**Background**

Our firm rents small robot arms to laboratories, schools and trade fairs. The arms are rebuilt between hires, so their joints are bolted on and off about once a week, and they come back dusty. We need one electric rotary joint actuator for wrists and heads: a cylinder with a hollow centre and a built-in servo drive.

**Goals**

- Carry 2.3 kg at 0.3 m in any attitude: 6.8 N m continuous, 13 N m peak, 180°/s.
- Take 130 N radially and 130 N axially at the output face.
- Backlash no more than 1 arcmin.
- Know the output angle at switch-on without moving, resolved to 0.01°.
- Hold 13 N m with the power off. Opening the robot's 24 V stop line must stop and hold the joint, whatever its controller does.
- Pass a 5 mm cable bundle through the centre.
- Let our workshop replace the electronics and wearing parts without opening anything that holds grease.

**Constraints**

- 1,500 units a year.
- Body diameter 52 mm, to suit our arms' shells. Overall length at most 85 mm, with sockets and locating pins but without mating plugs. Mass at most 600 g.
- Supply 24 V DC, 120 W at most; CAN bus, chained from joint to joint.
- Case temperature −20 to 80 °C, own heat included. Indoor dust, no washing.
- The arm bolts to the joint's fixed front face by eight M2.5 threads on a 47.5 mm circle.
- The next link seats 5 mm ahead of that face, with eight M2 screws on a 34.5 mm circle and two opposite 2 mm dowels on the same circle, 2.5 mm proud. The nearest screws lie 22.5° from each dowel.

## Design

**Getting 6.8 N m out of 52 mm**

The payload sets the continuous torque: 2.3 kg × 9.81 × 0.3 m = 6.8 N m. The speed is 30 rpm. With the axis upright the same 6.8 N m tilts the output bearing instead.

A frameless motor that leaves a usable housing wall is about 43 mm across. With a 12 mm stack I can count on 0.14 N m continuous and 0.28 N m peak. Driving the output directly would take 6.8 / 0.14 = 49 such stacks, nearly 600 mm of motor, so the joint needs a reducer, of about 100:1 once losses are counted.

A planetary gear is the first candidate. Its sun has to surround the cable passage, so its pitch diameter is at least 11 mm, and the ring gear can't exceed about 42 mm. One stage then gives at most 1 + 42/11 = 4.8, and I would need three. Their play adds up, while 1 arcmin at 14 mm radius is only 0.004 mm.

I choose a hat-type strain wave set. Its flexspline has 200 teeth and stands still; the circular spline has 202 and is the output, which gives 101. The motor turns at 3,030 rpm. If the gear passes on 65% and seals and bearings take 0.02 N m, continuous duty asks 6.8 / (101 × 0.65) + 0.02 = 0.124 N m and the peak 0.22 N m. The continuous margin is only 11%. The flexspline's 0.2 mm wall sees 13,000 / (2π × 13.8² × 0.2) = 54 MPa of shear at peak.

**One bearing for every load on the link**

The 130 N radial load acts 12.3 mm ahead of the roller plane and adds 1.6 N m to the payload's tilt, so 8.4 N m in all. Two thin ball bearings 4 mm apart would have to take most of that as a couple of about 2.1 kN. A crossed roller bearing on a 40.6 mm circle takes it in 9.8 mm of width. Its equivalent load is 130 + 2 × 8.4 / 0.0406 + 0.44 × 130 = 600 N, against a static rating that I estimate at 1.8 kN.

The outer ring is also the joint's front and carries the arm's M2.5 threads. The inner ring carries the link's M2 threads. Both are bearing steel, which suits weekly bolting better than threads in aluminium. The link's screws pass through the output flange and the circular spline. Tightened to about 0.9 kN each, the eight hold 8 × 900 × 0.15 × 0.01725 = 18.6 N m by friction, so at the 13 N m peak the two dowels, which sit in the spline, only have to locate the link. A brake stop at 22 N m leaves them (22 − 18.6) / (2 × 0.01725) = 99 N each to carry, only 20 MPa on their 2 × 2.5 mm in the link.

**Carrying the output angle to the rear**

An encoder on the motor alone can't tell which of 101 turns it is in at switch-on, so the output needs its own. At the front its wires would have to pass the gear. Instead the aluminium output flange has a tube that runs through the hollow motor shaft to the rear. Its 6 mm bore takes the user's cables and shields them from the fast shaft.

Both encoders then share one board. The motor's magnet ring turns in front of it and the output's behind it, each 0.4 mm from its chip. The chips sit on opposite sides of the axis, with a steel shield behind each. Nineteen bits resolve 0.0007°.

The shaft is 42CrMo4 with a 9 mm bore. A 6802 bearing in the steel front plate locates it, and a floating 6801 in the rear plate is preloaded by a wave spring of about 13 N. I estimate the gear's thrust near peak at 24 N, which beats that spring. A snap ring therefore limits the front bearing to 0.05 mm of end play, well inside the encoder's gap.

**Holding the load with the power gone**

A brake on the output with friction rings of 11 mm mean radius would need 13 / (2 × 0.3 × 0.011) = 2 kN of spring force. On the motor shaft a hundredth of that will do. Six springs of 0.35 mm wire would give 38 N and hold 25 N m at the output. But the gear's losses add to the brake in a stop, which would then load the gear with 25 / 0.65 = 38 N m, and common sets of this size bear only about 25 N m for a moment. With 0.32 mm wire and seven coils the springs have 1.45 N/mm and, compressed 2.5 mm, give 21.8 N. Two linings of friction 0.3 hold 2 × 0.3 × 21.8 × 0.011 = 0.144 N m, or 14.5 N m at the output, and a stop loads the gear with 14.5 / 0.65 = 22 N m.

A coil pulls the armature back 0.15 mm to release the disc. The stop line itself feeds the brake driver and enables the motor's gate driver, so opening it cuts the motor and closes the brake without the controller.

**Leads, boards and heat**

Nothing electrical turns. Three phase leads, two thermistor leads and two brake leads run rearward between brake and housing, through notches in the boards, to plugs on open rear faces. The front board holds controller and encoder chips; the rear one holds the bridge, converters, brake driver and CAN. Of these the model has only the encoder chips, bridge and connectors yet; the rest must still be placed. A silicone pad, squeezed from 2 to 1.6 mm, leads the bridge's heat into the aluminium cover. One power socket and two bus sockets face the rear.

A lip seal closes the output bearing, and an FKM seal on the shaft keeps grease from the motor. O-rings close both ends of the housing, and a die-cut rubber gasket hugs the sockets. Between tube and shaft there is only a 0.2 mm gap with three grease traps, since a rubbing seal there would cost motor torque.

**Turned pieces, and the order they go together**

At 1,500 a year I turn and mill the round pieces from bar and tube. A cast housing would still need every seat bored. The 6061 housing has 4.5 mm of wall round the stator, just enough for M2.5 threads with 1 mm of metal on each side. Its motor seats are cut in one chucking, because the air gap is only 0.4 mm. The brake's flat pieces are laser-cut; armature and end plate are then ground, as their thickness and flatness set its gap. Gear set, motor, bearings, seals and connectors are bought.

Assembly runs from front to rear:

1. The circular spline is screwed to the output bearing, the flexspline goes in, and the front plate closes the gear with two small screws.
2. The shaft enters from the front with its wave generator; rotor and rear bearing follow from behind.
3. The housing, with its stator bonded in, is guided over the rotor and held by eight M2.5 screws.
4. The output flange passes its tube through the shaft.
5. Rear plate, brake, motor encoder, control board, output encoder, drive board and cover follow.

Most service reverses only the last step. Four screws free the cover, and boards and brake come off rearward while the gear stays closed. To swap the greased front end, the housing must also come off the rotor, guided as in step 3. The encoders need calibrating afterwards.

**Against the brief**

- **Torque, 6.8 and 13 N m:** the motor's ratings cover both, at 0.124 of 0.14 and 0.22 of 0.28 N m. The gear is the doubt: many sets of this size are rated below these torques, so its order, which names no torque yet, must ask for both, and its strength and life are to be tested. Its efficiency is an assumption too, and cold grease at −20 °C will lower it.
- **Speed, 180°/s:** to be tested at 24 V under peak torque.
- **130 N radially and axially, with the payload:** met by the estimated bearing rating, with a factor of three.
- **Backlash, 1 arcmin:** to be tested under power; missed while the brake holds, at 2 × 0.025° = 3 arcmin. The brake hub must sit on the shaft without play, yet still come off, as it bars the brake's way out; its square must fit the disc closer and still let it slide. Both fits have to be worked out.
- **Angle at switch-on:** met, 0.0007° resolution against 0.01°.
- **Holding 13 N m:** not shown yet; the sum gives 14.5 N m at a lining friction of 0.3. The margin of 12% has to cover the springs' spread and the lining's wear, so both have to be worked in and the hold is to be tested. Play in the brake's square and flats lets the output move about 0.025° either way while held.
- **Stop line:** by the circuit's plan, whose drivers must still be placed, cutting the motor and closing the brake need no controller. The brake can load the gear with 22 N m, above the 13 N m peak, and with more where its lining grips better than 0.3 or the gear loses more than 35%, so stops from full speed are to be tested. If the gear skips, the arm falls, and common sets of this size bear only about 25 N m for a moment. A lining friction above about 0.33 would pass that, and one below 0.27 might no longer hold 13 N m. No lining is yet shown to stay between the two, and its order so far names only a lower limit, so a sure stop is still missed: the lining's spread and the gear's losses have to be measured, and the springs matched to them. These sums also leave out the drag of seals and bearings, which adds up to 0.02 × 101 / 0.65 = 3 N m and could by itself lift the 22 N m past 25, and the rotor's inertia, which takes some off; both must be counted before the springs are chosen.
- **Cable passage:** met, 6 mm for the 5 mm bundle.
- **Service without opening greased spaces:** met for boards, encoders and brake; missed for the gear set itself, the two lip seals, the output bearing and the shaft's front bearing, which wear too and can only be changed with the gear open. The greased front end, from output flange to rotor, is therefore stocked as a spare from the first delivery on and swapped whole and closed, which makes a worn seal dear. Whether the workshop can work that way has still to be asked, so this miss stays open.
- **Diameter and length:** met, 52 mm and 74.5 mm from dowel tips to power socket, where 52 and 85 are allowed.
- **Mass:** about 0.5 kg by estimate, under the 0.6 kg limit, met.
- **Supply, 120 W:** the shaft takes 0.22 N m × 317 rad/s = 70 W at peak. The losses on top are to be tested. There is no braking resistor, so the robot's supply must take energy back; otherwise a monitor stops the joint at 38.5 V.
- **CAN chain:** met, with two sockets.
- **−20 to 80 °C:** to be tested at continuous torque. If the controller only lowered the torque near the limit, a raised payload would sink, so it stops the joint and closes the brake instead.
- **Dust:** to be tested. The weakest places are the gasket round the sockets and the sealed ball bearing round the tube. Whether the gap round the tube keeps the grease in is to be tested too.
- **Weekly bolting:** steel threads, to be tested.
- **Both bolt patterns and the 5 mm step:** met, with eight M2.5 on 47.5 mm, and eight M2 and two 2 mm dowels, 2.5 mm proud and 22.5° from the nearest screws, on 34.5 mm; the output face stands 5 mm ahead of the fixed one.

**A raised arm that could still drop**

The model below has neither a brake lining of proven friction, nor the brake's closer fit, nor the drivers that the stop line acts on, and all three hold up release.

design.py (build123d, millimetres) builds the pieces and their assembly, and ends with product, the parts list, where each made piece names the folder of its shop programs. Its other words: bodies: what moves as one, the first standing still; joins: how the copies of a body hold; joints: a tree, each at 0 in the pose drawn; after: joints that move first; stops: copies that meet at the end of a range; couples: gears, screws, belts and cables; springs: their two ends; cables: drawn only; order: each copy with the way it comes from, and how far; show: about six seconds of the product at work; stands: false if it is held, hung or bolted down; mounted: what a wall, door or bench holds; part_of: the larger machine; yearly: how many are made in a year; spec: the ratings, loads, sizes and flows of such a product; drives: what moves each axis; tools: tool points with their payload; unit: two parts of one bought reducer or screw; tolerances: datums, sizes and fits that matter, by piece. Part 1 of 2:

FILE: design.py
"""Hollow strain wave joint actuator, 52 mm, ratio 101, with brake and built-in servo drive.

Each piece stands on the joint's axis, its +z toward the rear. A name that ends in _AT is a station: the distance behind the output face.
A turned piece is two contours, outside and inside, of (diameter, z) or (diameter, z, chamfer) from front to rear.
"""

from math import cos, radians, sin, sqrt, tan

from build123d import *


# General
BODY_D, BORE_D, LENGTH = 52, 6, 68
RATIO = 101
CASE_ROLL = -4
EDGE, LEAD_IN = 0.2, 0.3
PILOT_PLAY, BOND_PLAY, PRESS = 0.02, 0.04, 0.02  # on the diameter; on the shaft, unless that is a standard part
CLOSE_PLAY = 0.01  # where the gear or an encoder is centred, and where a bearing floats
LIGHT_PRESS, CASE_PRESS, RUBBER_PRESS = 0.005, 0.05, 0.15  # interference of a bearing's rings, of a seal's steel case, and of jackets, lips and gaskets
M16, M2, M25 = 1.6, 2, 2.5
TAP_DRILL = {M16: 1.25, M2: 1.6, M25: 2.05}
PITCH = {M16: 0.35, M2: 0.4, M25: 0.45}
CLEAR = {M16: 1.8, M2: 2.2, M25: 2.7}
DRILL_POINT = 140


def ring_of(circle, count, first=0):
    """(x, y) of evenly spaced places on a circle."""
    turns = [radians(first + 360 * k / count) for k in range(count)]
    return [(circle / 2 * cos(t), circle / 2 * sin(t)) for t in turns]


# Output face
FLANGE_D, FLANGE_T, MOUTH_R = 38.8, 2, 1.5
OUTPUT_CIRCLE = 34.5
LINK_HOLES = ring_of(OUTPUT_CIRCLE, 8, 22.5)
FLANGE_SCREWS = ring_of(OUTPUT_CIRCLE, 4, 45)
DOWELS = ring_of(OUTPUT_CIRCLE, 2, 90)
SPLINE_SCREWS = ring_of(OUTPUT_CIRCLE, 2)
FLANGE_CBORE_D, FLANGE_CBORE_DEPTH = 3.4, 1.4
DOWEL_D, DOWEL_L, DOWEL_PROUD, DOWEL_SINK_D = 2, 8, 2.5, 2.9  # the dowels sit in the circular spline and pass the flange freely
OUTPUT_PILOT_D, FLANGE_PILOT_L, SPLINE_PILOT_L = 30.5, 1.2, 1.6
TUBE_D, TUBE_END = 8.6, 67.8
TRAPS_AT, TRAP_W, TRAP_D = (7, 9, 11), 1, 8  # grease traps of the gap seal between tube and motor shaft
TUBE_BEARING = (8, 12, 3.5)  # MR128-2RS

# Strain wave gear set, size 11; its maker matches the three parts
FLEX_TEETH, MODULE, TOOTH_H = 2 * (RATIO - 1), 0.14, 0.18  # the circular spline has two more
FLEX_BORE, FLEX_WALL, FLEX_ROOT_D, FLEX_TEETH_W, FLEX_L = 27.4, 0.2, 27.85, 5, 11.2
SPLINE_D, SPLINE_W = 38.5, 6
SPLINE_BORE = FLEX_ROOT_D + 2 * MODULE  # the cam lifts the teeth by one module, which seats them on both flanks
SPLINE_CBORE_D, SPLINE_CBORE_DEPTH = 3.2, 1.7
FLEX_RIM_T = 1.2
FLEX_RIM_BORE, FLEX_PILOT_D, FLEX_PILOT_L, DIAPHRAGM = 41.4, 43, 1.3, -0.7  # from the rim's front face
CAM_D, CAM_BORE, CAM_W, CAM_AT, CAM_RIM_D, CAM_RIM_W = 20, 12, 5, 3.6, 21.5, 0.4
CAM_RECESS_D, CAM_RECESS = 16, 2.3  # for the snap ring
WAVE_BALL_D, WAVE_BALLS, WAVE_CIRCLE = 2.4, 21, 23.8

# Crossed roller output bearing, preloaded by its maker
RING_AT, RING_W, RING_BAND_W, RING_SEAM = 5, 9.8, 2.5, 0.1  # a fine groove sets off the ground band at the rear
RING_CIRCLE, SCREW_TURN = 47.5, 22.5
RING_SCREWS = ring_of(RING_CIRCLE, 8, SCREW_TURN)
MOUNT_HOLES = ring_of(RING_CIRCLE, 8)
GEAR_SCREWS = ring_of(RING_CIRCLE, 2, 1.5 * SCREW_TURN)  # they close the gear before the housing goes on
POCKET_W, POCKET_DEPTH = 4.8, 2.8
MOUNT_THREAD, MOUNT_DRILL = 5, 5.8
OUTPUT_SEAL, OUTPUT_SEAL_SEAT, SEAL_CASE_BORE, SEAL_CASE_T = (SPLINE_D, 42, 2.5), 2.8, 40.4, 0.3
ROLLER_D, ROLLER_L, ROLLERS, ROLLER_CIRCLE = 1.5, 1.4, 68, 40.6
RACE_APEX = ROLLER_D / 2 * sqrt(2)  # from the roller circle to the corner of each vee: no play
RACE_DEPTH, RACE_LAND = 1, 0.3  # from the roller circle to the vee's floor and to its lands
INNER_W, LINK_THREAD, LINK_DRILL, SMALL_THREAD, SMALL_DRILL = 5.6, 3.2, 3.9, 4.2, 4.6
INNER_AT, FLEX_AT = FLANGE_T + SPLINE_W, RING_AT + RING_W
RACE_AT = FLEX_AT - RING_BAND_W

# Front plate and housing
PLATE_AT, PLATE_RIM_T = FLEX_AT + FLEX_RIM_T, 2.2
PLATE_HUB_D, PLATE_HUB_L, PLATE_LIP_D, PLATE_NOSE_L, PLATE_PILOT_L = 26.4, 7, 22, 1.2, 3
WINDING_ROOM = (28.6, 39.8, 2.6)  # bore, outside and depth of the recess for the front end turns
LUGS, LUG_W, LUG_H, LUG_T = 4, 5, 0.9, 1
NOTCH_W, NOTCH_DEPTH, NOTCH_REACH, NOTCH_R = 5.2, 1, 2.7, 1.5
SHAFT_SEAL, SHAFT_SEAL_AT = (17, 23, 3), 9.2
FRONT_BEARING, FRONT_BEARING_AT = (15, 24, 5), 13  # 6802
REAR_BEARING, REAR_BEARING_AT = (12, 21, 5), 34.2  # 6801
CAM_RING, SHAFT_RING, BORE_RING = (11.4, 13.6, 1), (14.4, 17.9, 1.2), (21.3, 24.8, 1.2)  # snap rings SW 12, SW 15 and SB 24
CAM_GROOVE_W, RING_GROOVE_W = 1.1, 1.3
BEARING_END_PLAY = 0.05  # the bore's snap ring stops the gear's thrust before the motor's code ring reaches its chip
ORING_CORD, ORING_GROOVE_W, ORING_GROOVE_DEPTH, ORING_LAND = 1, 1.3, 0.8, 0.8
FRONT_ORING_D, COVER_ORING_D = 41, 47.5
HOUSING_AT, SEAM_AT = PLATE_AT + PLATE_RIM_T, 52
HOUSING_L = SEAM_AT - HOUSING_AT
HOUSING_STEP_D, HOUSING_REAR_BORE = 42, 49.5
RING_THREAD, RING_DRILL = 6.4, 7.5

# Frameless motor
STATOR_D, STATOR_BORE, STACK, STATOR_AT = 43, 28.2, 12, 21.5
SLOTS, TOOTH_W, SLOT_OPENING, SLOT_INNER_D, SLOT_OUTER_D = 24, 1.9, 1, 29.8, 39.6
COIL_W, COIL_INNER_D, COIL_OUTER_D, END_TURN, STAR_RING_T = 3.8, 30.4, 38.4, 2.2, 0.6
ROTOR_BORE, YOKE_D, ROTOR_D, POLES, POLE_ARC = 14, 24, 27.4, 22, 14
LEADS_AT = STATOR_AT + STACK + END_TURN + STAR_RING_T / 2

# Motor shaft
SHAFT_BORE, SHAFT_TAIL_D, TAIL_FLATS, FLATS_PLAY, FLATS_R = 9, 11, 10.2, 0.1, 1.3
SHAFT_RELIEF = 0.1  # under a journal, where its bearing only passes

# Rear plate
REAR_PLATE_AT, REAR_PLATE_D, REAR_PLATE_T, REAR_PILOT_L = 39, 49, 2, 2.2
REAR_HUB_D, REAR_HUB_L, REAR_LIP_D = 25, 4.7, 17
REAR_SCREWS = ring_of(45.4, 4, 22.5)
REAR_THREAD, REAR_DRILL = 4.7, 5.4
WAVE_SPRING, WAVE_SPRING_ROOM, WAVE_SPRING_FREE = (17.2, 20.7, 0.2), 1, 1.8  # 13 N of preload
LEAD_CIRCLE, LEAD_NOTCH_D, LEAD_NOTCH_R = 38.6, 34.8, 2
LEAD_NOTCHES = [(180, 9), (0, 5)]  # angle and width: phases, thermistor

# Brake
BRAKE_AT, BRAKE_ROLL = REAR_PLATE_AT + REAR_PLATE_T, 165  # it is turned so that its leads rise at their socket
BRAKE_D, BRAKE_BORE, BRAKE_L, BRAKE_PILOT_L = 34, 14, 5.5, 0.7
COIL_SEAT, COIL_SLOT_W, COIL_ROOM, THERMAL_FUSE = (18, 25.2, 4.2), 3.2, 0.2, (4.4, 2, 3.6)
BRAKE_CIRCLE, BRAKE_TURN = 29.6, 60
BRAKE_SCREWS, BRAKE_THREADS = ring_of(BRAKE_CIRCLE, 3, BRAKE_TURN), ring_of(BRAKE_CIRCLE, 3, BRAKE_TURN + BRAKE_ROLL)
BRAKE_SPRINGS = ring_of(BRAKE_CIRCLE, 6, 30)
SPRING_D, SPRING_WIRE, SPRING_COILS, SPRING_FREE, SPRING_POCKET_D, SPRING_POCKET = 2.5, 0.32, 7, 6.9, 2.7, 4.25
BRAKE_GAP, ARMATURE_T, DISC_T, LINING_T, END_PLATE_T = 0.15, 1.5, 0.5, 0.5, 1
DISC_D, END_PLATE_BORE = 25.4, 18.4
SPACER_D, SPACER_NOTCH_W = 3.6, 3.85
SPACER_L = BRAKE_GAP + ARMATURE_T + DISC_T + 2 * LINING_T
SQUARE, SQUARE_R, SQUARE_PLAY = 14, 3, 0.2
BRAKE_HUB_AT, BRAKE_HUB_L, BRAKE_HUB_NECK_D, BRAKE_HUB_NECK_L = 45, 4.8, 13, 3.4
ARMATURE_AT = BRAKE_AT + BRAKE_L + BRAKE_GAP
DISC_AT, END_PLATE_AT = ARMATURE_AT + ARMATURE_T + LINING_T, BRAKE_AT + BRAKE_L + SPACER_L

# Encoders: a nonius ring of 32 pole pairs on each side of the control board, read by an iC-MU
CODE_RING, CODE_TRACKS, CODE_PILOT_L, CODE_GAP = (15.5, 29, 1), (18.9, 26.1), 0.8, 0.4
SENSOR_SIZE, SHIELD_SIZE, SHIELD_R = (5, 5, 0.9), (6, 6, 0.5), 1
MOTOR_SENSOR, OUTPUT_SENSOR = (-sum(CODE_TRACKS) / 4, 0), (sum(CODE_TRACKS) / 4, 0)
MOTOR_HUB_AT, MOTOR_RING_AT, MOTOR_SET_AT, SHAFT_END = BRAKE_HUB_AT + BRAKE_HUB_L, 54.5, 53, 55  # the key passes above the housing's rim
MOTOR_HUB_D, MOTOR_HUB_NECK_D, MOTOR_HUB_NECK_L = 20, 14, 1.6
OUTPUT_HUB_D, OUTPUT_HUB_L, OUTPUT_HUB_RIM_T, OUTPUT_BOSS_D, OUTPUT_SET = 19, 4.2, 0.6, 12.8, 2.6
OUTPUT_LIP_D, OUTPUT_LIP_T = 8.1, 0.5  # it stops on the tube's shoulder
MOTOR_SET_L, OUTPUT_SET_L = 3, 2  # the hubs carry no load: 0.03 N m and thread lock hold their set screws

# Boards
BOARD_D, CONTROL_BORE, DRIVE_BORE, CONTROL_T, DRIVE_T = 45, 9.6, 13.6, 1, 1.2
POST_CIRCLE, POST_TURN = 38.5, 45
POSTS = ring_of(POST_CIRCLE, 4, POST_TURN)
POST_FLATS, POST_STUD, POST_RELIEF, POST_THREAD, POST_DRILL = 4, 4, (1.5, 1), 4.6, 5.4
POST_PILOT_D, POST_PILOT_L, POST_PLAY = 3, 0.8, 0.05
POST_NECK_D, POST_NECK_L = 3.4, 12  # the standoffs are round where they pass the brake
CONTROL_HOLES = [(3, 3), (3.2, 3.2), (3.3, 3), (3.2, 3.2)]  # along and across the radius: a hole and a slot locate the board
BOARD_GAP, COVER_GAP, COVER_SPACER_L, SPACER_FLOOR = 4, 2.4, 3, 0.5
CONTROL_AT = MOTOR_RING_AT + CODE_RING[2] + CODE_GAP + SENSOR_SIZE[2]
POST_L, CONTROL_TOP_AT = CONTROL_AT - BRAKE_AT, CONTROL_AT + CONTROL_T
OUTPUT_RING_AT = CONTROL_TOP_AT + SENSOR_SIZE[2] + CODE_GAP
OUTPUT_HUB_AT = OUTPUT_RING_AT + CODE_RING[2] - CODE_PILOT_L
DRIVE_AT = CONTROL_TOP_AT + BOARD_GAP
DRIVE_TOP_AT = DRIVE_AT + DRIVE_T
DRIVE_NOTCH, BOARD_NOTCH_R = (180, 15.4, 17.2), 1  # angle, width, radius of the floor
CONTROL_NOTCHES = [DRIVE_NOTCH, (270, 17.4, 14.3), (0, 4, 20.2)]  # motor and brake leads, bulk capacitors, thermistor leads
POWER_SOCKET, MOTOR_SOCKET, BRAKE_SOCKET, NTC_SOCKET = (2.5, 17), (-13.5, -4.7), (-13.5, 5.2), (17.5, 0)
CAN_SOCKETS = [(16.6, 4.8), (16.6, -4.8)]
STACK_PLUG, STACK_SIZE = (-6.5, 17), (7.2, 3.8)
XT30, XT30_PITCH, XT30_HOLE, XT30_TAIL = (10.2, 5.2, 9), 5, 1.8, 3
GH4, GH_PITCH = (8.25, 4.25, 4.05), 1.25
PICO3, PICO2, PICO_PITCH, PICO_MATED = (8.25, 2, 6.1), (6.75, 2, 6.1), 1.5, 7.3  # Molex Pico-Lock, which lies on the board
EZMATE, EZMATE_PITCH, EZMATE_MATED = (4.2, 4.5, 1.2), 1.2, 1.55  # Molex Pico-EZmate
SHROUD = 0.35
FET_SIZE, LEG_PITCH, LOW_FET_Y, HIGH_FET_Y = (3.3, 3.3, 0.8), 6, -12.5, -16.8
FETS = [(k * LEG_PITCH, y) for k in (-1, 0, 1) for y in (HIGH_FET_Y, LOW_FET_Y)]
PAD_SIZE, PAD_R, PAD_SHEET = (17, 8.6), 1.5, 2  # drawn at its free thickness; the cover squeezes it by a fifth
PAD_CENTRE = (0, (LOW_FET_Y + HIGH_FET_Y) / 2)

# Leads
LEAD_BEND = 3.4  # radius, in diameters
LEAD_RISE_R, LEAD_SWERVE = 21.6, (44, 53)  # where the leads pass the boards, and the stations between which they swerve there

# Rear cover; it seats on the housing's rim
COVER_D, COVER_EDGE = 51.6, 0.5
COVER_L, COVER_FLOOR = LENGTH - SEAM_AT, DRIVE_TOP_AT + COVER_GAP - SEAM_AT
COVER_BORE, COVER_SPIGOT_L, COVER_LIP_D, COVER_LIP_EDGE, TUBE_SEAT = 46.2, 3, 10.6, 0.1, 2.2
COVER_SINK_D, COVER_POCKET_D, COVER_POCKET = 4.5, 5, 0.8
WINDOW_R = 1.6
WINDOWS = [(POWER_SOCKET, (11.6, 6.6)), ((CAN_SOCKETS[0][0], 0), (6, 19.4))]
GASKET_D, GASKET_BORE, GASKET_T, GASKET_ROOM = 45.6, 13, 0.5, 0.8
GASKET_OPENINGS = [
    (POWER_SOCKET, (XT30[0] - RUBBER_PRESS, XT30[1] - RUBBER_PRESS)),
    *[(centre, (GH4[1] - RUBBER_PRESS, GH4[0] - RUBBER_PRESS)) for centre in CAN_SOCKETS],
    (PAD_CENTRE, (PAD_SIZE[0] + GASKET_ROOM, PAD_SIZE[1] + GASKET_ROOM)), ((-14.1, 0), (8, 18.4))]

# Contours of the turned pieces


def groove(d, floor, z, width):
    """The four corners of a groove that begins at z on the diameter d."""
    return [(d, z), (floor, z), (floor, z + width), (d, z + width)]


def oring_groove(d, z):
    return groove(d - PILOT_PLAY, d - 2 * ORING_GROOVE_DEPTH, z, ORING_GROOVE_W)


OUTPUT_SPIGOT_D, TUBE_SEAT_D, TUBE_TAIL_D = (d - CLOSE_PLAY for d in (OUTPUT_PILOT_D, TUBE_D, TUBE_BEARING[0]))
OUTPUT_LIP = OUTPUT_HUB_L - OUTPUT_LIP_T
TUBE_SHOULDER = OUTPUT_HUB_AT + OUTPUT_LIP
FLANGE_OUT = [
    (FLANGE_D, 0, EDGE), (FLANGE_D, FLANGE_T, EDGE), (OUTPUT_SPIGOT_D, FLANGE_T), (OUTPUT_SPIGOT_D, FLANGE_T + FLANGE_PILOT_L, EDGE),
    (TUBE_SEAT_D, FLANGE_T + FLANGE_PILOT_L), *[corner for z in TRAPS_AT for corner in groove(TUBE_SEAT_D, TRAP_D, z, TRAP_W)],
    (TUBE_SEAT_D, TUBE_SHOULDER), (TUBE_TAIL_D, TUBE_SHOULDER), (TUBE_TAIL_D, TUBE_END, LEAD_IN)]
FLANGE_IN = [(BORE_D, 0), (BORE_D, TUBE_END, LEAD_IN)]

RACE_LAND_D, RACE_FLOOR_D, OUTER_RACE = ROLLER_CIRCLE + 2 * RACE_LAND, ROLLER_CIRCLE + 2 * RACE_DEPTH, RACE_AT - RING_AT
INNER_D, INNER_FLOOR_D, INNER_RACE = ROLLER_CIRCLE - 2 * RACE_LAND, ROLLER_CIRCLE - 2 * RACE_DEPTH, RACE_AT - INNER_AT
VEE_MOUTH, VEE_FLOOR, RING_RECESS = RACE_APEX - RACE_LAND, RACE_APEX - RACE_DEPTH, RING_W - FLEX_PILOT_L - 0.1
RING_OUT = [(BODY_D, 0, EDGE), (BODY_D, OUTER_RACE - RING_SEAM), (BODY_D - 2 * RING_SEAM, OUTER_RACE), (BODY_D, OUTER_RACE + RING_SEAM), (BODY_D, RING_W)]
RING_IN = [
    (OUTPUT_SEAL[1], 0, EDGE), (OUTPUT_SEAL[1], OUTPUT_SEAL_SEAT), (RACE_LAND_D, OUTPUT_SEAL_SEAT), (RACE_LAND_D, OUTER_RACE - VEE_MOUTH),
    (RACE_FLOOR_D, OUTER_RACE - VEE_FLOOR), (RACE_FLOOR_D, OUTER_RACE + VEE_FLOOR), (RACE_LAND_D, OUTER_RACE + VEE_MOUTH),
    (RACE_LAND_D, RING_RECESS), (FLEX_PILOT_D, RING_RECESS), (FLEX_PILOT_D, RING_W, EDGE)]
INNER_OUT = [
    (INNER_D, 0, EDGE), (INNER_D, INNER_RACE - VEE_MOUTH), (INNER_FLOOR_D, INNER_RACE - VEE_FLOOR),
    (INNER_FLOOR_D, INNER_RACE + VEE_FLOOR), (INNER_D, INNER_RACE + VEE_MOUTH), (INNER_D, INNER_W, EDGE)]
INNER_IN = [(OUTPUT_PILOT_D, 0, EDGE), (OUTPUT_PILOT_D, INNER_W, EDGE)]

PLATE_END, PLATE_SEAT, PLATE_NOSE_D = PLATE_RIM_T + PLATE_PILOT_L, FRONT_BEARING_AT - PLATE_AT, FLEX_RIM_BORE - CLOSE_PLAY
PLATE_SEAT_D, PLATE_GROOVE = FRONT_BEARING[1] - LIGHT_PRESS, PLATE_SEAT + FRONT_BEARING[2] + BORE_RING[2] + BEARING_END_PLAY - RING_GROOVE_W
PLATE_OUT = [
    (PLATE_HUB_D, -PLATE_HUB_L, LEAD_IN), (PLATE_HUB_D, -PLATE_NOSE_L), (PLATE_NOSE_D, -PLATE_NOSE_L, EDGE),
    (PLATE_NOSE_D, 0), (BODY_D, 0), (BODY_D, PLATE_RIM_T), (STATOR_D - PILOT_PLAY, PLATE_RIM_T),
    *oring_groove(STATOR_D, PLATE_RIM_T + ORING_LAND), (STATOR_D - PILOT_PLAY, PLATE_END, LEAD_IN)]
SEAL_STOP = SHAFT_SEAL_AT + SHAFT_SEAL[2] - PLATE_AT
PLATE_HUB_END = PLATE_END - 0.6  # it stands back from the rotor
PLATE_IN = [
    (SHAFT_SEAL[1], -PLATE_HUB_L, LEAD_IN), (SHAFT_SEAL[1], SEAL_STOP), (PLATE_LIP_D, SEAL_STOP), (PLATE_LIP_D, PLATE_SEAT), (PLATE_SEAT_D, PLATE_SEAT),
    *groove(PLATE_SEAT_D, BORE_RING[1], PLATE_GROOVE, RING_GROOVE_W), (PLATE_SEAT_D, PLATE_HUB_END, LEAD_IN), (WINDING_ROOM[1], PLATE_HUB_END), (WINDING_ROOM[1], PLATE_END)]

STATOR_STOP, HOUSING_SHOULDER = STATOR_AT + STACK - HOUSING_AT, REAR_PLATE_AT - HOUSING_AT
HOUSING_OUT = [(BODY_D, -LUG_H), (BODY_D, HOUSING_L, EDGE)]
HOUSING_IN = [
    (BODY_D - 2 * LUG_T, -LUG_H), (BODY_D - 2 * LUG_T, 0), (STATOR_D, 0, LEAD_IN), (STATOR_D, STATOR_STOP), (HOUSING_STEP_D, STATOR_STOP),
    (HOUSING_STEP_D, HOUSING_SHOULDER, EDGE), (HOUSING_REAR_BORE, HOUSING_SHOULDER), (HOUSING_REAR_BORE, HOUSING_L, LEAD_IN)]

JOURNAL_1, JOURNAL_2, SHAFT_L = FRONT_BEARING_AT - CAM_AT, REAR_BEARING_AT - CAM_AT, SHAFT_END - CAM_AT
CAM_GROOVE, SHAFT_GROOVE, ROTOR_STOP, HUB_STOP = CAM_RECESS - CAM_GROOVE_W, JOURNAL_1 + FRONT_BEARING[2], STATOR_AT - CAM_AT, BRAKE_HUB_AT - CAM_AT
CAM_SEAT_D, JOURNAL_1_D, JOURNAL_2_D, TAIL_SEAT_D = CAM_BORE + PRESS, FRONT_BEARING[0] + LIGHT_PRESS, REAR_BEARING[0] + LIGHT_PRESS, SHAFT_TAIL_D - CLOSE_PLAY
SHAFT_OUT = [
    (CAM_BORE - SHAFT_RELIEF, 0, EDGE), (CAM_BORE - SHAFT_RELIEF, CAM_GROOVE), (CAM_RING[0], CAM_GROOVE), (CAM_RING[0], CAM_RECESS), (CAM_SEAT_D, CAM_RECESS),
    (CAM_SEAT_D, CAM_W), (SHAFT_SEAL[0], CAM_W, EDGE), (SHAFT_SEAL[0], JOURNAL_1, LEAD_IN), (JOURNAL_1_D, JOURNAL_1), (JOURNAL_1_D, SHAFT_GROOVE),
    (SHAFT_RING[0], SHAFT_GROOVE), (SHAFT_RING[0], SHAFT_GROOVE + RING_GROOVE_W), (FRONT_BEARING[0] - SHAFT_RELIEF, SHAFT_GROOVE + RING_GROOVE_W),
    (FRONT_BEARING[0] - SHAFT_RELIEF, ROTOR_STOP, EDGE), (ROTOR_BORE - BOND_PLAY, ROTOR_STOP), (ROTOR_BORE - BOND_PLAY, JOURNAL_2, LEAD_IN),
    (JOURNAL_2_D, JOURNAL_2), (JOURNAL_2_D, JOURNAL_2 + REAR_BEARING[2]), (REAR_BEARING[0] - SHAFT_RELIEF, JOURNAL_2 + REAR_BEARING[2] + 0.5),
    (REAR_BEARING[0] - SHAFT_RELIEF, HUB_STOP), (TAIL_SEAT_D, HUB_STOP), (TAIL_SEAT_D, SHAFT_L, LEAD_IN)]
SHAFT_IN = [(SHAFT_BORE, 0, LEAD_IN), (SHAFT_BORE, SHAFT_L, EDGE)]

SPRING_FLOOR = REAR_BEARING_AT + REAR_BEARING[2] + WAVE_SPRING_ROOM - REAR_PLATE_AT
REAR_OUT = [
    (REAR_HUB_D, -REAR_HUB_L, EDGE), (REAR_HUB_D, -REAR_PILOT_L), (HOUSING_STEP_D - PILOT_PLAY, -REAR_PILOT_L, LEAD_IN),
    (HOUSING_STEP_D - PILOT_PLAY, 0), (REAR_PLATE_D, 0, LEAD_IN), (REAR_PLATE_D, REAR_PLATE_T, EDGE)]
REAR_SEAT_D = REAR_BEARING[1] + CLOSE_PLAY
REAR_IN = [(REAR_SEAT_D, -REAR_HUB_L, LEAD_IN), (REAR_SEAT_D, SPRING_FLOOR), (REAR_LIP_D, SPRING_FLOOR), (REAR_LIP_D, REAR_PLATE_T, EDGE)]

BRAKE_OUT = [(REAR_LIP_D - PILOT_PLAY, -BRAKE_PILOT_L, LEAD_IN), (REAR_LIP_D - PILOT_PLAY, 0), (BRAKE_D, 0, EDGE), (BRAKE_D, BRAKE_L, EDGE)]
BRAKE_IN = [(BRAKE_BORE, -BRAKE_PILOT_L), (BRAKE_BORE, BRAKE_L, EDGE)]
SQUARE_BLANK_D = 17.6
BRAKE_HUB_OUT = [(BRAKE_HUB_NECK_D, 0, EDGE), (BRAKE_HUB_NECK_D, BRAKE_HUB_NECK_L), (SQUARE_BLANK_D, BRAKE_HUB_NECK_L), (SQUARE_BLANK_D, BRAKE_HUB_L)]
BRAKE_HUB_IN = [(TAIL_FLATS - 2 * EDGE, 0, 0.7), (TAIL_FLATS - 2 * EDGE, BRAKE_HUB_L)]

CODE_PILOT_D, MOTOR_HUB_SEAT, OUTPUT_HUB_RIM = CODE_RING[0] - PILOT_PLAY, MOTOR_RING_AT - MOTOR_HUB_AT, CODE_PILOT_L + OUTPUT_HUB_RIM_T
MOTOR_HUB_L = MOTOR_HUB_SEAT + CODE_PILOT_L
MOTOR_HUB_OUT = [
    (MOTOR_HUB_NECK_D, 0, EDGE), (MOTOR_HUB_NECK_D, MOTOR_HUB_NECK_L), (MOTOR_HUB_D, MOTOR_HUB_NECK_L, EDGE), (MOTOR_HUB_D, MOTOR_HUB_SEAT),
    (CODE_PILOT_D, MOTOR_HUB_SEAT), (CODE_PILOT_D, MOTOR_HUB_L, EDGE)]
MOTOR_HUB_IN = [(SHAFT_TAIL_D, 0, EDGE), (SHAFT_TAIL_D, MOTOR_HUB_L)]
OUTPUT_HUB_OUT = [
    (CODE_PILOT_D, 0, EDGE), (CODE_PILOT_D, CODE_PILOT_L), (OUTPUT_HUB_D, CODE_PILOT_L), (OUTPUT_HUB_D, OUTPUT_HUB_RIM),
    (OUTPUT_BOSS_D, OUTPUT_HUB_RIM), (OUTPUT_BOSS_D, OUTPUT_HUB_L, EDGE)]
OUTPUT_HUB_IN = [(TUBE_D, 0, LEAD_IN), (TUBE_D, OUTPUT_LIP), (OUTPUT_LIP_D, OUTPUT_LIP), (OUTPUT_LIP_D, OUTPUT_HUB_L)]

POST_CORNERS, POST_END = POST_FLATS / cos(radians(30)), POST_L + POST_PILOT_L
POST_OUT = [
    (M2, -POST_STUD, LEAD_IN), (M2, -POST_RELIEF[1]), (POST_RELIEF[0], -POST_RELIEF[1]), (POST_RELIEF[0], 0),
    (POST_NECK_D, 0), (POST_NECK_D, POST_NECK_L), (POST_CORNERS, POST_NECK_L), (POST_CORNERS, POST_L),
    (POST_PILOT_D - POST_PLAY, POST_L), (POST_PILOT_D - POST_PLAY, POST_END, EDGE)]

COVER_GROOVE, COVER_SEAT_D = -ORING_LAND - ORING_GROOVE_W, TUBE_BEARING[1] + BOND_PLAY
COVER_OUT = [
    (HOUSING_REAR_BORE - PILOT_PLAY, -COVER_SPIGOT_L, LEAD_IN), *oring_groove(HOUSING_REAR_BORE, COVER_GROOVE),
    (HOUSING_REAR_BORE - PILOT_PLAY, 0), (COVER_D, 0), (COVER_D, COVER_L, COVER_EDGE)]
COVER_IN = [
    (COVER_BORE, -COVER_SPIGOT_L, EDGE), (COVER_BORE, COVER_FLOOR), (COVER_SEAT_D, COVER_FLOOR, LEAD_IN),
    (COVER_SEAT_D, COVER_FLOOR + TUBE_SEAT), (COVER_LIP_D, COVER_FLOOR + TUBE_SEAT), (COVER_LIP_D, COVER_L, COVER_LIP_EDGE)]


def corners(outside, inside):
    """The (radius, z) corners round a turned piece's half section, with its chamfers cut."""
    loop = [*outside, *reversed(inside)]
    points = [Vector(p[0] / 2, p[1]) for p in loop]
    result = []
    for k, (point, given) in enumerate(zip(points, loop)):
        beside = (points[k - 1], points[(k + 1) % len(loop)])
        result += [point + (p - point).normalized() * given[2] for p in beside] if len(given) > 2 else [point]
    return [(p.X, p.Y) for p in result]


def half_section(outside, inside):
    with BuildSketch(Plane.XZ) as sketch:
        Polygon(*corners(outside, inside), align=None)
    return sketch.sketch


def ring_section(bore, outside, width, chamfer=0):
    edge = (chamfer,) if chamfer else ()
    return half_section([(outside, 0, *edge), (outside, width, *edge)], [(bore, 0, *edge), (bore, width, *edge)])


def blind_thread(size, depth, drilled):
    """A tapped hole from z = 0 down: the thread, the tap drill beyond it, and the drill's point."""
    core = TAP_DRILL[size] / 2
    with BuildPart() as hole:
        with BuildSketch(Plane.XZ):
            Polygon((0, 0), (0, -drilled - core / tan(radians(DRILL_POINT / 2))), (core, -drilled), (core, -depth), (size / 2, -depth), (size / 2, 0), align=None)
        revolve()
    return hole.part


def edge_notch(angle, width, floor, corner):
    """A notch from the rim inward to the radius floor."""
    with BuildSketch() as sketch:
        with PolarLocations(floor, 1, angle):
            RectangleRounded(BODY_D / 2, width, corner, align=(Align.MIN, Align.CENTER))
    return sketch.sketch


def from_front(z=0):
    """The plane for holes that enter a front face."""
    return Plane((0, 0, z), x_dir=(1, 0, 0), z_dir=(0, 0, -1))


def from_rear(z):
    return Plane.XY.offset(z)


def from_side(d, z):
    """The plane for a hole that enters the diameter d from +x."""
    return Plane((d / 2, 0, z), x_dir=(0, 1, 0), z_dir=(1, 0, 0))


# Pieces that are made


def make_output_flange():
    with BuildPart() as flange:
        revolve(half_section(FLANGE_OUT, FLANGE_IN))
        fillet(flange.faces().sort_by(Axis.Z)[0].inner_wires()[0].edges(), MOUTH_R)
        with Locations(from_front()):
            with Locations(*LINK_HOLES):
                Hole(CLEAR[M2] / 2)
            with Locations(*FLANGE_SCREWS):
                CounterBoreHole(CLEAR[M16] / 2, FLANGE_CBORE_D / 2, FLANGE_CBORE_DEPTH)
            with Locations(*DOWELS):
                CounterSinkHole(CLEAR[M2] / 2, DOWEL_SINK_D / 2, counter_sink_angle=90)
    return flange.part


def make_front_plate():
    with BuildPart() as plate:
        revolve(half_section(PLATE_OUT, PLATE_IN))
        with BuildSketch(from_rear(PLATE_END)):
            Circle(WINDING_ROOM[1] / 2)
            Circle(WINDING_ROOM[0] / 2, mode=Mode.SUBTRACT)
        extrude(amount=-WINDING_ROOM[2], mode=Mode.SUBTRACT)
        with Locations(*RING_SCREWS):
            Hole(CLEAR[M25] / 2)
        with Locations(from_rear(PLATE_RIM_T)), Locations(*GEAR_SCREWS):
            CounterBoreHole(CLEAR[M16] / 2, SPLINE_CBORE_D / 2, SPLINE_CBORE_DEPTH)
        with BuildSketch(from_rear(PLATE_RIM_T)):
            with PolarLocations(BODY_D / 2, LUGS):
                RectangleRounded(2 * NOTCH_REACH, NOTCH_W, NOTCH_R)
        extrude(amount=-NOTCH_DEPTH, mode=Mode.SUBTRACT)
    return plate.part


def make_housing():
    ring_thread, rear_thread = blind_thread(M25, RING_THREAD, RING_DRILL), blind_thread(M2, REAR_THREAD, REAR_DRILL)
    with BuildPart() as housing:
        revolve(half_section(HOUSING_OUT, HOUSING_IN))
        with BuildSketch():  # of the front lip only the lugs stay
            Circle(BODY_D)
            with PolarLocations(BODY_D / 2, LUGS):
                Rectangle(4 * LUG_T, LUG_W, mode=Mode.SUBTRACT)
        extrude(amount=-LUG_H, mode=Mode.SUBTRACT)
        with Locations(from_front()), Locations(*RING_SCREWS):
            add(ring_thread, mode=Mode.SUBTRACT)
        with Locations(from_rear(HOUSING_SHOULDER)), Locations(*REAR_SCREWS):
            add(rear_thread, mode=Mode.SUBTRACT)
    return housing.part


def make_motor_shaft():
    with BuildPart() as shaft:
        revolve(half_section(SHAFT_OUT, SHAFT_IN))
        with BuildSketch(from_rear(HUB_STOP)):  # two flats drive the brake hub, and one takes the encoder hub's set screw
            Circle(SHAFT_TAIL_D)
            Rectangle(TAIL_FLATS - FLATS_PLAY, 2 * SHAFT_TAIL_D, mode=Mode.SUBTRACT)
        extrude(amount=SHAFT_L - HUB_STOP, mode=Mode.SUBTRACT)
    return shaft.part


def make_rear_plate():
    notches = [edge_notch(angle, width, LEAD_NOTCH_D / 2, LEAD_NOTCH_R) for angle, width in LEAD_NOTCHES]
    with BuildPart() as plate:
        revolve(half_section(REAR_OUT, REAR_IN))
        with Locations(*REAR_SCREWS):
            Hole(CLEAR[M2] / 2)
        with Locations(*POSTS, *BRAKE_THREADS):
            Hole(M2 / 2)
        for notch in notches:
            extrude(notch, REAR_HUB_L, both=True, mode=Mode.SUBTRACT)
    return plate.part


def make_brake_body():
    with BuildPart() as body:
        revolve(half_section(BRAKE_OUT, BRAKE_IN))
        with BuildSketch(from_rear(BRAKE_L)):  # the coil's seat and the way for its leads
            Circle(COIL_SEAT[1] / 2)
            Circle(COIL_SEAT[0] / 2, mode=Mode.SUBTRACT)
            with Locations((BRAKE_CIRCLE / 2, 0)):
                Rectangle(BRAKE_D / 5, COIL_SLOT_W)
        extrude(amount=-COIL_SEAT[2], mode=Mode.SUBTRACT)
        with Locations(*BRAKE_SCREWS):
            Hole(CLEAR[M2] / 2)
        with Locations(from_rear(BRAKE_L)), Locations(*BRAKE_SPRINGS):
            Hole(SPRING_POCKET_D / 2, SPRING_POCKET)
    return body.part


def make_armature():
    with BuildPart() as armature:
        with BuildSketch():
            Circle(BRAKE_D / 2)
            Circle(BRAKE_BORE / 2, mode=Mode.SUBTRACT)
            with PolarLocations((BRAKE_CIRCLE + SPACER_NOTCH_W) / 2, len(BRAKE_SCREWS), BRAKE_TURN):
                SlotCenterToCenter(SPACER_NOTCH_W, SPACER_NOTCH_W, mode=Mode.SUBTRACT)
        extrude(amount=ARMATURE_T)
    return armature.part


def make_brake_end_plate():
    with BuildPart() as plate:
        with BuildSketch():
            Circle(BRAKE_D / 2)
            Circle(END_PLATE_BORE / 2, mode=Mode.SUBTRACT)
            with Locations(*BRAKE_SCREWS):
                Circle(CLEAR[M2] / 2, mode=Mode.SUBTRACT)
        extrude(amount=END_PLATE_T)
    return plate.part


def make_brake_disc():
    with BuildPart() as disc:
        with BuildSketch():
            Circle(DISC_D / 2)
            RectangleRounded(SQUARE + SQUARE_PLAY, SQUARE + SQUARE_PLAY, SQUARE_R, mode=Mode.SUBTRACT)
        extrude(amount=DISC_T)
    return disc.part


def make_brake_hub():
    with BuildPart() as hub:
        revolve(half_section(BRAKE_HUB_OUT, BRAKE_HUB_IN))
        with BuildSketch():
            RectangleRounded(SQUARE, SQUARE, SQUARE_R)
        extrude(amount=BRAKE_HUB_L, mode=Mode.INTERSECT)
        chamfer(hub.faces().sort_by(Axis.Z)[-1].outer_wire().edges(), EDGE)
        with BuildSketch() as bore:  # it slides onto the shaft's flats
            Circle((SHAFT_TAIL_D + FLATS_PLAY) / 2)
            Rectangle(TAIL_FLATS, 2 * SHAFT_TAIL_D, mode=Mode.INTERSECT)
            fillet(bore.vertices(), FLATS_R)
        extrude(amount=BRAKE_HUB_L, mode=Mode.SUBTRACT)
    return hub.part


def make_brake_spacer():
    with BuildPart() as spacer:
        revolve(ring_section(CLEAR[M2], SPACER_D, SPACER_L))
    return spacer.part


def make_brake_spring():
    with BuildPart() as spring:
        revolve(ring_section(SPRING_D - 2 * SPRING_WIRE, SPRING_D, SPRING_POCKET + BRAKE_GAP))
    return spring.part


def make_motor_encoder_hub():
    with BuildPart() as hub:
        revolve(half_section(MOTOR_HUB_OUT, MOTOR_HUB_IN))
        with Locations(from_side(MOTOR_HUB_D, MOTOR_SET_AT - MOTOR_HUB_AT)):
            Hole(M2 / 2, MOTOR_HUB_D / 2)
    return hub.part


def make_output_encoder_hub():
    with BuildPart() as hub:
        revolve(half_section(OUTPUT_HUB_OUT, OUTPUT_HUB_IN))
        with Locations(from_side(OUTPUT_BOSS_D, OUTPUT_SET)):
            Hole(M2 / 2, OUTPUT_BOSS_D / 2)
    return hub.part


def make_encoder_shield():
    """It lies behind each chip, and keeps the other ring's field from it."""
    with BuildPart() as shield:
        with BuildSketch():
            RectangleRounded(*SHIELD_SIZE[:2], SHIELD_R)
        extrude(amount=SHIELD_SIZE[2])
    return shield.part


def make_standoff():
    thread = blind_thread(M2, POST_THREAD, POST_DRILL)
    with BuildPart() as post:
        revolve(half_section(POST_OUT, [(0, -POST_STUD), (0, POST_END)]))
        with BuildSketch(from_rear(-POST_STUD)):
            RegularPolygon(POST_FLATS / 2, 6, major_radius=False)
        extrude(amount=POST_STUD + POST_END, mode=Mode.INTERSECT)
        with Locations(from_rear(POST_END)):
            add(thread, mode=Mode.SUBTRACT)
    return post.part


def make_control_board():
    notches = [edge_notch(*notch, BOARD_NOTCH_R) for notch in CONTROL_NOTCHES]
    with BuildPart() as board:
        with BuildSketch():
            Circle(BOARD_D / 2)
            Circle(CONTROL_BORE / 2, mode=Mode.SUBTRACT)
            add(notches, mode=Mode.SUBTRACT)
            for post, (length, width) in zip(POSTS, CONTROL_HOLES):
                with Locations(post):
                    if length > width:
                        SlotOverall(length, width, POST_TURN, mode=Mode.SUBTRACT)
                    else:
                        Circle(width / 2, mode=Mode.SUBTRACT)
        extrude(amount=CONTROL_T)
    return board.part


def make_drive_board():
    notch = edge_notch(*DRIVE_NOTCH, BOARD_NOTCH_R)
    with BuildPart() as board:
        with BuildSketch():
            Circle(BOARD_D / 2)
            Circle(DRIVE_BORE / 2, mode=Mode.SUBTRACT)
            add(notch, mode=Mode.SUBTRACT)
            with Locations(*POSTS):
                Circle(CLEAR[M2] / 2, mode=Mode.SUBTRACT)
            with Locations(POWER_SOCKET), GridLocations(XT30_PITCH, 0, 2, 1):
                Circle(XT30_HOLE / 2, mode=Mode.SUBTRACT)
        extrude(amount=DRIVE_T)
    return board.part


def make_thermal_pad():
    with BuildPart() as pad:
        with BuildSketch():
            RectangleRounded(*PAD_SIZE, PAD_R)
        extrude(amount=PAD_SHEET)
    return pad.part


def make_socket_gasket():
    """It lines the cover's floor and hugs the sockets, so that no dust enters by their windows."""
    with BuildPart() as gasket:
        with BuildSketch():
            Circle(GASKET_D / 2)
            Circle(GASKET_BORE / 2, mode=Mode.SUBTRACT)
            with Locations(*POSTS):
                Circle(COVER_POCKET_D / 2, mode=Mode.SUBTRACT)
            for centre, size in GASKET_OPENINGS:
                with Locations(centre):
                    RectangleRounded(*size, EDGE, mode=Mode.SUBTRACT)
        extrude(amount=GASKET_T)
    return gasket.part


def make_rear_cover():
    with BuildPart() as cover:
        revolve(half_section(COVER_OUT, COVER_IN))
        with Locations(from_rear(COVER_L)), Locations(*POSTS):
            CounterSinkHole(CLEAR[M2] / 2, COVER_SINK_D / 2, COVER_L - COVER_FLOOR, counter_sink_angle=90)
        with Locations(from_front(COVER_FLOOR)), Locations(*POSTS):
            Hole(COVER_POCKET_D / 2, COVER_POCKET)
        with BuildSketch(from_rear(COVER_FLOOR)):
            for centre, size in WINDOWS:
                with Locations(centre):
                    RectangleRounded(*size, WINDOW_R)
        extrude(amount=COVER_L - COVER_FLOOR, mode=Mode.SUBTRACT)
    return cover.part


# Pieces that are bought

ON_TOP, BELOW = (Align.CENTER, Align.CENTER, Align.MIN), (Align.CENTER, Align.CENTER, Align.MAX)


def make_bearing_ring():
    """The outer ring, in one piece; the rollers' spacers and the plug through which its maker fills them in aren't drawn"""
    mount_thread, gear_thread = blind_thread(M25, MOUNT_THREAD, MOUNT_DRILL), blind_thread(M16, SMALL_THREAD, SMALL_DRILL)
    with BuildPart() as ring:
        revolve(half_section(RING_OUT, RING_IN))
        with BuildSketch():
            with PolarLocations(RING_CIRCLE / 2 + POCKET_W / 2, len(RING_SCREWS), SCREW_TURN):
                SlotCenterToCenter(POCKET_W, POCKET_W)
        extrude(amount=POCKET_DEPTH, mode=Mode.SUBTRACT)
        with Locations(from_front()):
            with Locations(*RING_SCREWS):
                Hole(CLEAR[M25] / 2)
            with Locations(*MOUNT_HOLES):
                add(mount_thread, mode=Mode.SUBTRACT)
                CounterSinkHole(M25 / 2, CLEAR[M25] / 2, MOUNT_THREAD, counter_sink_angle=90)
        with Locations(from_rear(RING_W)), Locations(*GEAR_SCREWS):
            add(gear_thread, mode=Mode.SUBTRACT)
    return ring.part


def make_inner_ring():
    link_thread, screw_thread = blind_thread(M2, LINK_THREAD, LINK_DRILL), blind_thread(M16, SMALL_THREAD, SMALL_DRILL)
    with BuildPart() as ring:
        revolve(half_section(INNER_OUT, INNER_IN))
        with Locations(from_front()):
            with Locations(*LINK_HOLES):
                add(link_thread, mode=Mode.SUBTRACT)
            with Locations(*FLANGE_SCREWS, *SPLINE_SCREWS):
                add(screw_thread, mode=Mode.SUBTRACT)
    return ring.part


def tooth_ring(small_d, count):
    """Straight-flanked teeth that stand outward on a disc."""
    valleys, crests = ring_of(small_d, 6 * count), ring_of(small_d + 2 * TOOTH_H, 6 * count)
    with BuildSketch() as teeth:
        Polygon(*[p for k in range(0, 6 * count, 6) for p in (valleys[k], valleys[k + 1], crests[k + 3], crests[k + 4])], align=None)
    return teeth.sketch


def make_circular_spline():
    end, recess = SPLINE_W + SPLINE_PILOT_L, FLANGE_PILOT_L + 0.1
    outside = [(SPLINE_D, 0, EDGE), (SPLINE_D, SPLINE_W), (OUTPUT_SPIGOT_D, SPLINE_W), (OUTPUT_SPIGOT_D, end, EDGE)]
    inside = [(OUTPUT_PILOT_D, 0, EDGE), (OUTPUT_PILOT_D, recess), (FLEX_BORE, recess), (FLEX_BORE, end)]
    tooth_gaps = tooth_ring(SPLINE_BORE, FLEX_TEETH + 2)
    with BuildPart() as spline:
        revolve(half_section(outside, inside))
        extrude(tooth_gaps, end, mode=Mode.SUBTRACT)
        with Locations(from_front()):
            with Locations(*LINK_HOLES):
                Hole(CLEAR[M2] / 2)
            with Locations(*FLANGE_SCREWS):
                Hole(CLEAR[M16] / 2)
            with Locations(*SPLINE_SCREWS):
                CounterBoreHole(CLEAR[M16] / 2, SPLINE_CBORE_D / 2, SPLINE_CBORE_DEPTH)
            with Locations(*DOWELS):
                Hole((DOWEL_D - PRESS) / 2, DOWEL_L - DOWEL_PROUD - FLANGE_T)
    return spline.part


def make_flexspline():
    wall_d, spigot_d = FLEX_BORE + 2 * FLEX_WALL, FLEX_PILOT_D - CLOSE_PLAY
    teeth = Pos(0, 0, -FLEX_L) * tooth_ring(FLEX_ROOT_D, FLEX_TEETH)
    outside = [
        (wall_d, -FLEX_L), (wall_d, DIAPHRAGM, LEAD_IN), (FLEX_RIM_BORE, DIAPHRAGM), (FLEX_RIM_BORE, -FLEX_PILOT_L),
        (spigot_d, -FLEX_PILOT_L, EDGE), (spigot_d, 0), (BODY_D, 0), (BODY_D, FLEX_RIM_T)]
    inside = [(FLEX_BORE, -FLEX_L), (FLEX_BORE, DIAPHRAGM + FLEX_WALL, 0.4), (FLEX_RIM_BORE, DIAPHRAGM + FLEX_WALL), (FLEX_RIM_BORE, FLEX_RIM_T, EDGE)]
    with BuildPart() as hat:  # drawn relaxed; the cam really lifts its teeth into mesh at two places
        extrude(teeth, FLEX_TEETH_W)
        Cylinder(FLEX_BORE / 2, FLEX_L, align=BELOW, mode=Mode.SUBTRACT)
        revolve(half_section(outside, inside))
        with Locations(*RING_SCREWS):
            Hole(CLEAR[M25] / 2)
        with Locations(*GEAR_SCREWS):
            Hole(CLEAR[M16] / 2)
    return hat.part

def make_wave_generator():
    """The ground cam with its flexible ball bearing between two rims. Both are drawn round, like the relaxed flexspline"""
    race, back = WAVE_BALL_D * 0.8, CAM_W - CAM_RIM_W
    with BuildPart() as generator:
        revolve(half_section(
            [(CAM_RIM_D, 0), *groove(CAM_RIM_D, CAM_D, CAM_RIM_W, back - CAM_RIM_W), (CAM_RIM_D, CAM_W)],
            [(CAM_RECESS_D, 0), (CAM_RECESS_D, CAM_RECESS), (CAM_BORE, CAM_RECESS), (CAM_BORE, CAM_W, LEAD_IN)]))
        with BuildSketch(from_rear(CAM_RIM_W)):
            Circle(FLEX_BORE / 2)
            Circle((WAVE_CIRCLE + race) / 2, mode=Mode.SUBTRACT)
            Circle((WAVE_CIRCLE - race) / 2)
            Circle(CAM_D / 2, mode=Mode.SUBTRACT)
        extrude(amount=back - CAM_RIM_W)
        with Locations((0, 0, CAM_W / 2)), PolarLocations(WAVE_CIRCLE / 2, WAVE_BALLS):
            Sphere(WAVE_BALL_D / 2, rotation=(0, 0, 90))
    return generator.part


def make_roller():
    with BuildPart() as roller:
        Cylinder(ROLLER_D / 2, ROLLER_L)
        chamfer(roller.edges().filter_by(GeomType.CIRCLE), EDGE / 2)
    return roller.part


def make_stator_core():
    with BuildPart() as core:
        with BuildSketch():
            Circle(SLOT_OUTER_D / 2)
            Circle(SLOT_INNER_D / 2, mode=Mode.SUBTRACT)
            with PolarLocations(STATOR_D / 2, SLOTS):
                Rectangle(STATOR_D / 2, TOOTH_W, mode=Mode.SUBTRACT)
        slots = extrude(amount=STACK, mode=Mode.PRIVATE)
        revolve(half_section([(STATOR_D - BOND_PLAY, 0, EDGE), (STATOR_D - BOND_PLAY, STACK, EDGE)], [(STATOR_BORE, 0), (STATOR_BORE, STACK)]))
        add(slots, mode=Mode.SUBTRACT)
        with PolarLocations(SLOT_INNER_D / 2, SLOTS, 180 / SLOTS):
            Box(COIL_W, SLOT_OPENING, STACK, align=ON_TOP, mode=Mode.SUBTRACT)
    return core.part


def make_stator_winding():
    inner, outer = COIL_INNER_D / 2, COIL_OUTER_D / 2
    with BuildPart() as coil:
        with BuildSketch(Plane.YZ.offset(inner)), Locations((0, STACK / 2)):
            RectangleRounded(COIL_W, STACK + 2 * END_TURN, COIL_W / 2 - EDGE)
            Rectangle(TOOTH_W, STACK, mode=Mode.SUBTRACT)
        extrude(amount=outer - inner)
    with BuildPart() as winding:
        with BuildSketch(from_rear(STACK + END_TURN)):  # the ring that links the coils
            Circle(SLOT_OUTER_D / 2)
            Circle(LEAD_NOTCH_D / 2, mode=Mode.SUBTRACT)
        extrude(amount=STAR_RING_T / 2, both=True)
        with PolarLocations(0, SLOTS):
            add(coil.part)
    return winding.part


def make_thermistor():
    with BuildPart() as bead:
        Box(1.2, 2.4, 1, align=ON_TOP)
        fillet(bead.edges().filter_by(Axis.Z), 0.4)
    return bead.part


def make_rotor_magnet():
    with BuildPart() as magnet:
        revolve(ring_section(YOKE_D, ROTOR_D, STACK), revolution_arc=POLE_ARC)
    return magnet.part


def make_ring(bore, outside, width, chamfer=0):
    with BuildPart() as ring:
        revolve(ring_section(bore, outside, width, chamfer))
    return ring.part


def make_brake_coil():
    bore, outside, depth = COIL_SEAT
    with BuildPart() as coil:
        revolve(ring_section(bore + COIL_ROOM, outside - COIL_ROOM, depth - COIL_ROOM, LEAD_IN))
        with Locations((outside / 2 - LEAD_IN, 0, LEAD_IN)):  # the thermal fuse lies in the way of the leads
            Box(*THERMAL_FUSE, align=(Align.MIN, Align.CENTER, Align.MIN))
    return coil.part


def make_bearing_half(bore, outside, width, outer):
    """One ring of a ball bearing; the outer one comes with the balls and both shields."""
    circle, ball, edge = (bore + outside) / 2, (outside - bore) * 0.27, min(LEAD_IN, width / 12)
    inner_land, outer_land = circle - ball * 0.65, circle + ball * 0.65
    with BuildPart() as ring:
        if outer:
            shield = inner_land + EDGE
            revolve(half_section([(outside, 0, edge), (outside, width, edge)], [
                (outer_land, 0), (outer_land, edge), (shield, edge), (shield, 2 * edge), (outer_land, 2 * edge),
                (outer_land, width - 2 * edge), (shield, width - 2 * edge), (shield, width - edge), (outer_land, width - edge), (outer_land, width)]))
            with Locations((0, 0, width / 2)), PolarLocations(circle / 2, round(2 * circle / ball)):
                Sphere(ball / 2, rotation=(0, 0, 90))
        else:
            revolve(half_section([(inner_land, 0), (inner_land, width)], [(bore, 0, edge), (bore, width, edge)]))
            with Locations((0, 0, width / 2)):
                Torus(circle / 2, ball / 2 + 0.01, mode=Mode.SUBTRACT)
    return ring.part


def make_lip_seal(bore, outside, width):
    """Its back is at z = 0, its lip and open side toward +z."""
    wall = (outside - bore) * 0.3
    with BuildPart() as seal:
        revolve(half_section(
            [(outside + RUBBER_PRESS, 0, EDGE), (outside + RUBBER_PRESS, width, EDGE)],
            [(bore + wall, 0), (bore - RUBBER_PRESS, width * 0.7), (bore + wall * 0.7, width * 0.9), (bore + wall * 1.7, width * 0.3),
             (outside - wall, width * 0.3), (outside - wall, width)]))
    return seal.part


def make_output_seal_case():
    outside, width = OUTPUT_SEAL[1] + CASE_PRESS, OUTPUT_SEAL[2]
    bore = outside - 2 * SEAL_CASE_T
    with BuildPart() as cup:
        revolve(half_section([(outside, 0, EDGE), (outside, width, 0.1)], [(SEAL_CASE_BORE, 0), (SEAL_CASE_BORE, SEAL_CASE_T), (bore, SEAL_CASE_T), (bore, width)]))
    return cup.part


def make_output_seal():
    """The lip, vulcanised into its steel case."""
    bore, outside, width = OUTPUT_SEAL
    root, heel = outside + CASE_PRESS - 2 * SEAL_CASE_T, 3 * SEAL_CASE_T
    with BuildPart() as lip:
        revolve(half_section(
            [(SEAL_CASE_BORE, 0.1), (SEAL_CASE_BORE, SEAL_CASE_T), (root, SEAL_CASE_T), (root, heel), (SEAL_CASE_BORE, heel), (bore + 0.8, width * 0.9)],
            [(bore + 0.8, 0.1), (bore - RUBBER_PRESS, width * 0.7)]))
    return lip.part


def make_snap_ring(bore, outside, width):
    with BuildPart() as ring:
        revolve(ring_section(bore, outside, width), revolution_arc=335)
    return ring.part


def make_oring(bore):
    with BuildPart() as oring:
        Torus((bore + ORING_CORD) / 2, ORING_CORD / 2)
    return oring.part


def make_wave_spring():
    bore, outside, strip = WAVE_SPRING
    rise = (WAVE_SPRING_FREE - strip) / 2
    rims = [Edge.make_spline([Vector(d / 2 * cos(radians(a)), d / 2 * sin(radians(a)), rise * (1 - cos(radians(3 * a)))) for a in range(0, 360, 10)], periodic=True)
            for d in (bore, outside)]
    with BuildPart() as spring:  # three waves, drawn at its free height into both its seats
        extrude(Face.make_surface_from_curves(*rims), strip, dir=(0, 0, 1))
    return spring.part


def make_cap_screw(size, length):
    head, key = {M16: (3, 1.5), M2: (3.8, 1.5), M25: (4.5, 2)}[size]
    with BuildPart() as screw:  # ISO 4762
        revolve(half_section([(size, -length, size * 0.12), (size, 0), (head, 0), (head, size, size * 0.1)], [(0, -length), (0, size)]))
        with BuildSketch(from_rear(size)):
            RegularPolygon(key / 2, 6, major_radius=False)
        extrude(amount=-size * 0.55, mode=Mode.SUBTRACT)
    return screw.part


def make_pan_screw(size, length):
    head, height, recess, wing = 3.2, 1.3, 1.7, 0.4
    with BuildPart() as screw:  # ISO 7045
        revolve(half_section([(size, -length, size * 0.12), (size, 0), (head, 0), (head, height)], [(0, -length), (0, height)]))
        fillet(screw.edges().sort_by(Axis.Z)[-1], height * 0.55)
        for plane in (Plane.XZ, Plane.YZ):
            with BuildSketch(plane), Locations((0, height)):
                Trapezoid(recess, height * 0.7, 60, rotation=180, align=(Align.CENTER, Align.MIN))
            extrude(amount=wing / 2, both=True, mode=Mode.SUBTRACT)
    return screw.part


def make_countersunk_screw(size, length):
    head, key = 2.24 * size, 1.3
    with BuildPart() as screw:  # ISO 10642
        revolve(half_section([(size, -length, size * 0.1), (size, (size - head) / 2), (head, 0)], [(0, -length), (0, 0)]))
        with BuildSketch():
            RegularPolygon(key / 2, 6, major_radius=False)
        extrude(amount=-size * 0.4, mode=Mode.SUBTRACT)
    return screw.part


def make_set_screw(size, length):
    key = 0.9
    with BuildPart() as screw:  # ISO 4026
        revolve(half_section([(size, -length, size * 0.12), (size, 0)], [(0, -length), (0, 0)]))
        with BuildSketch():
            RegularPolygon(key / 2, 6, major_radius=False)
        extrude(amount=-size * 0.5, mode=Mode.SUBTRACT)
    return screw.part


def make_dowel():
    with BuildPart() as dowel:  # ISO 8734
        Cylinder(DOWEL_D / 2, DOWEL_L, align=ON_TOP)
        chamfer(dowel.edges().filter_by(GeomType.CIRCLE), EDGE)
    return dowel.part


def make_threaded_spacer(length):
    with BuildPart() as spacer:
        with BuildSketch():
            RegularPolygon(POST_FLATS / 2, 6, major_radius=False)
        extrude(amount=length)
        Cylinder(M2 / 2, POST_STUD, align=BELOW)
        with Locations(from_rear(length)):
            Hole(M2 / 2, length - SPACER_FLOOR)
    return spacer.part
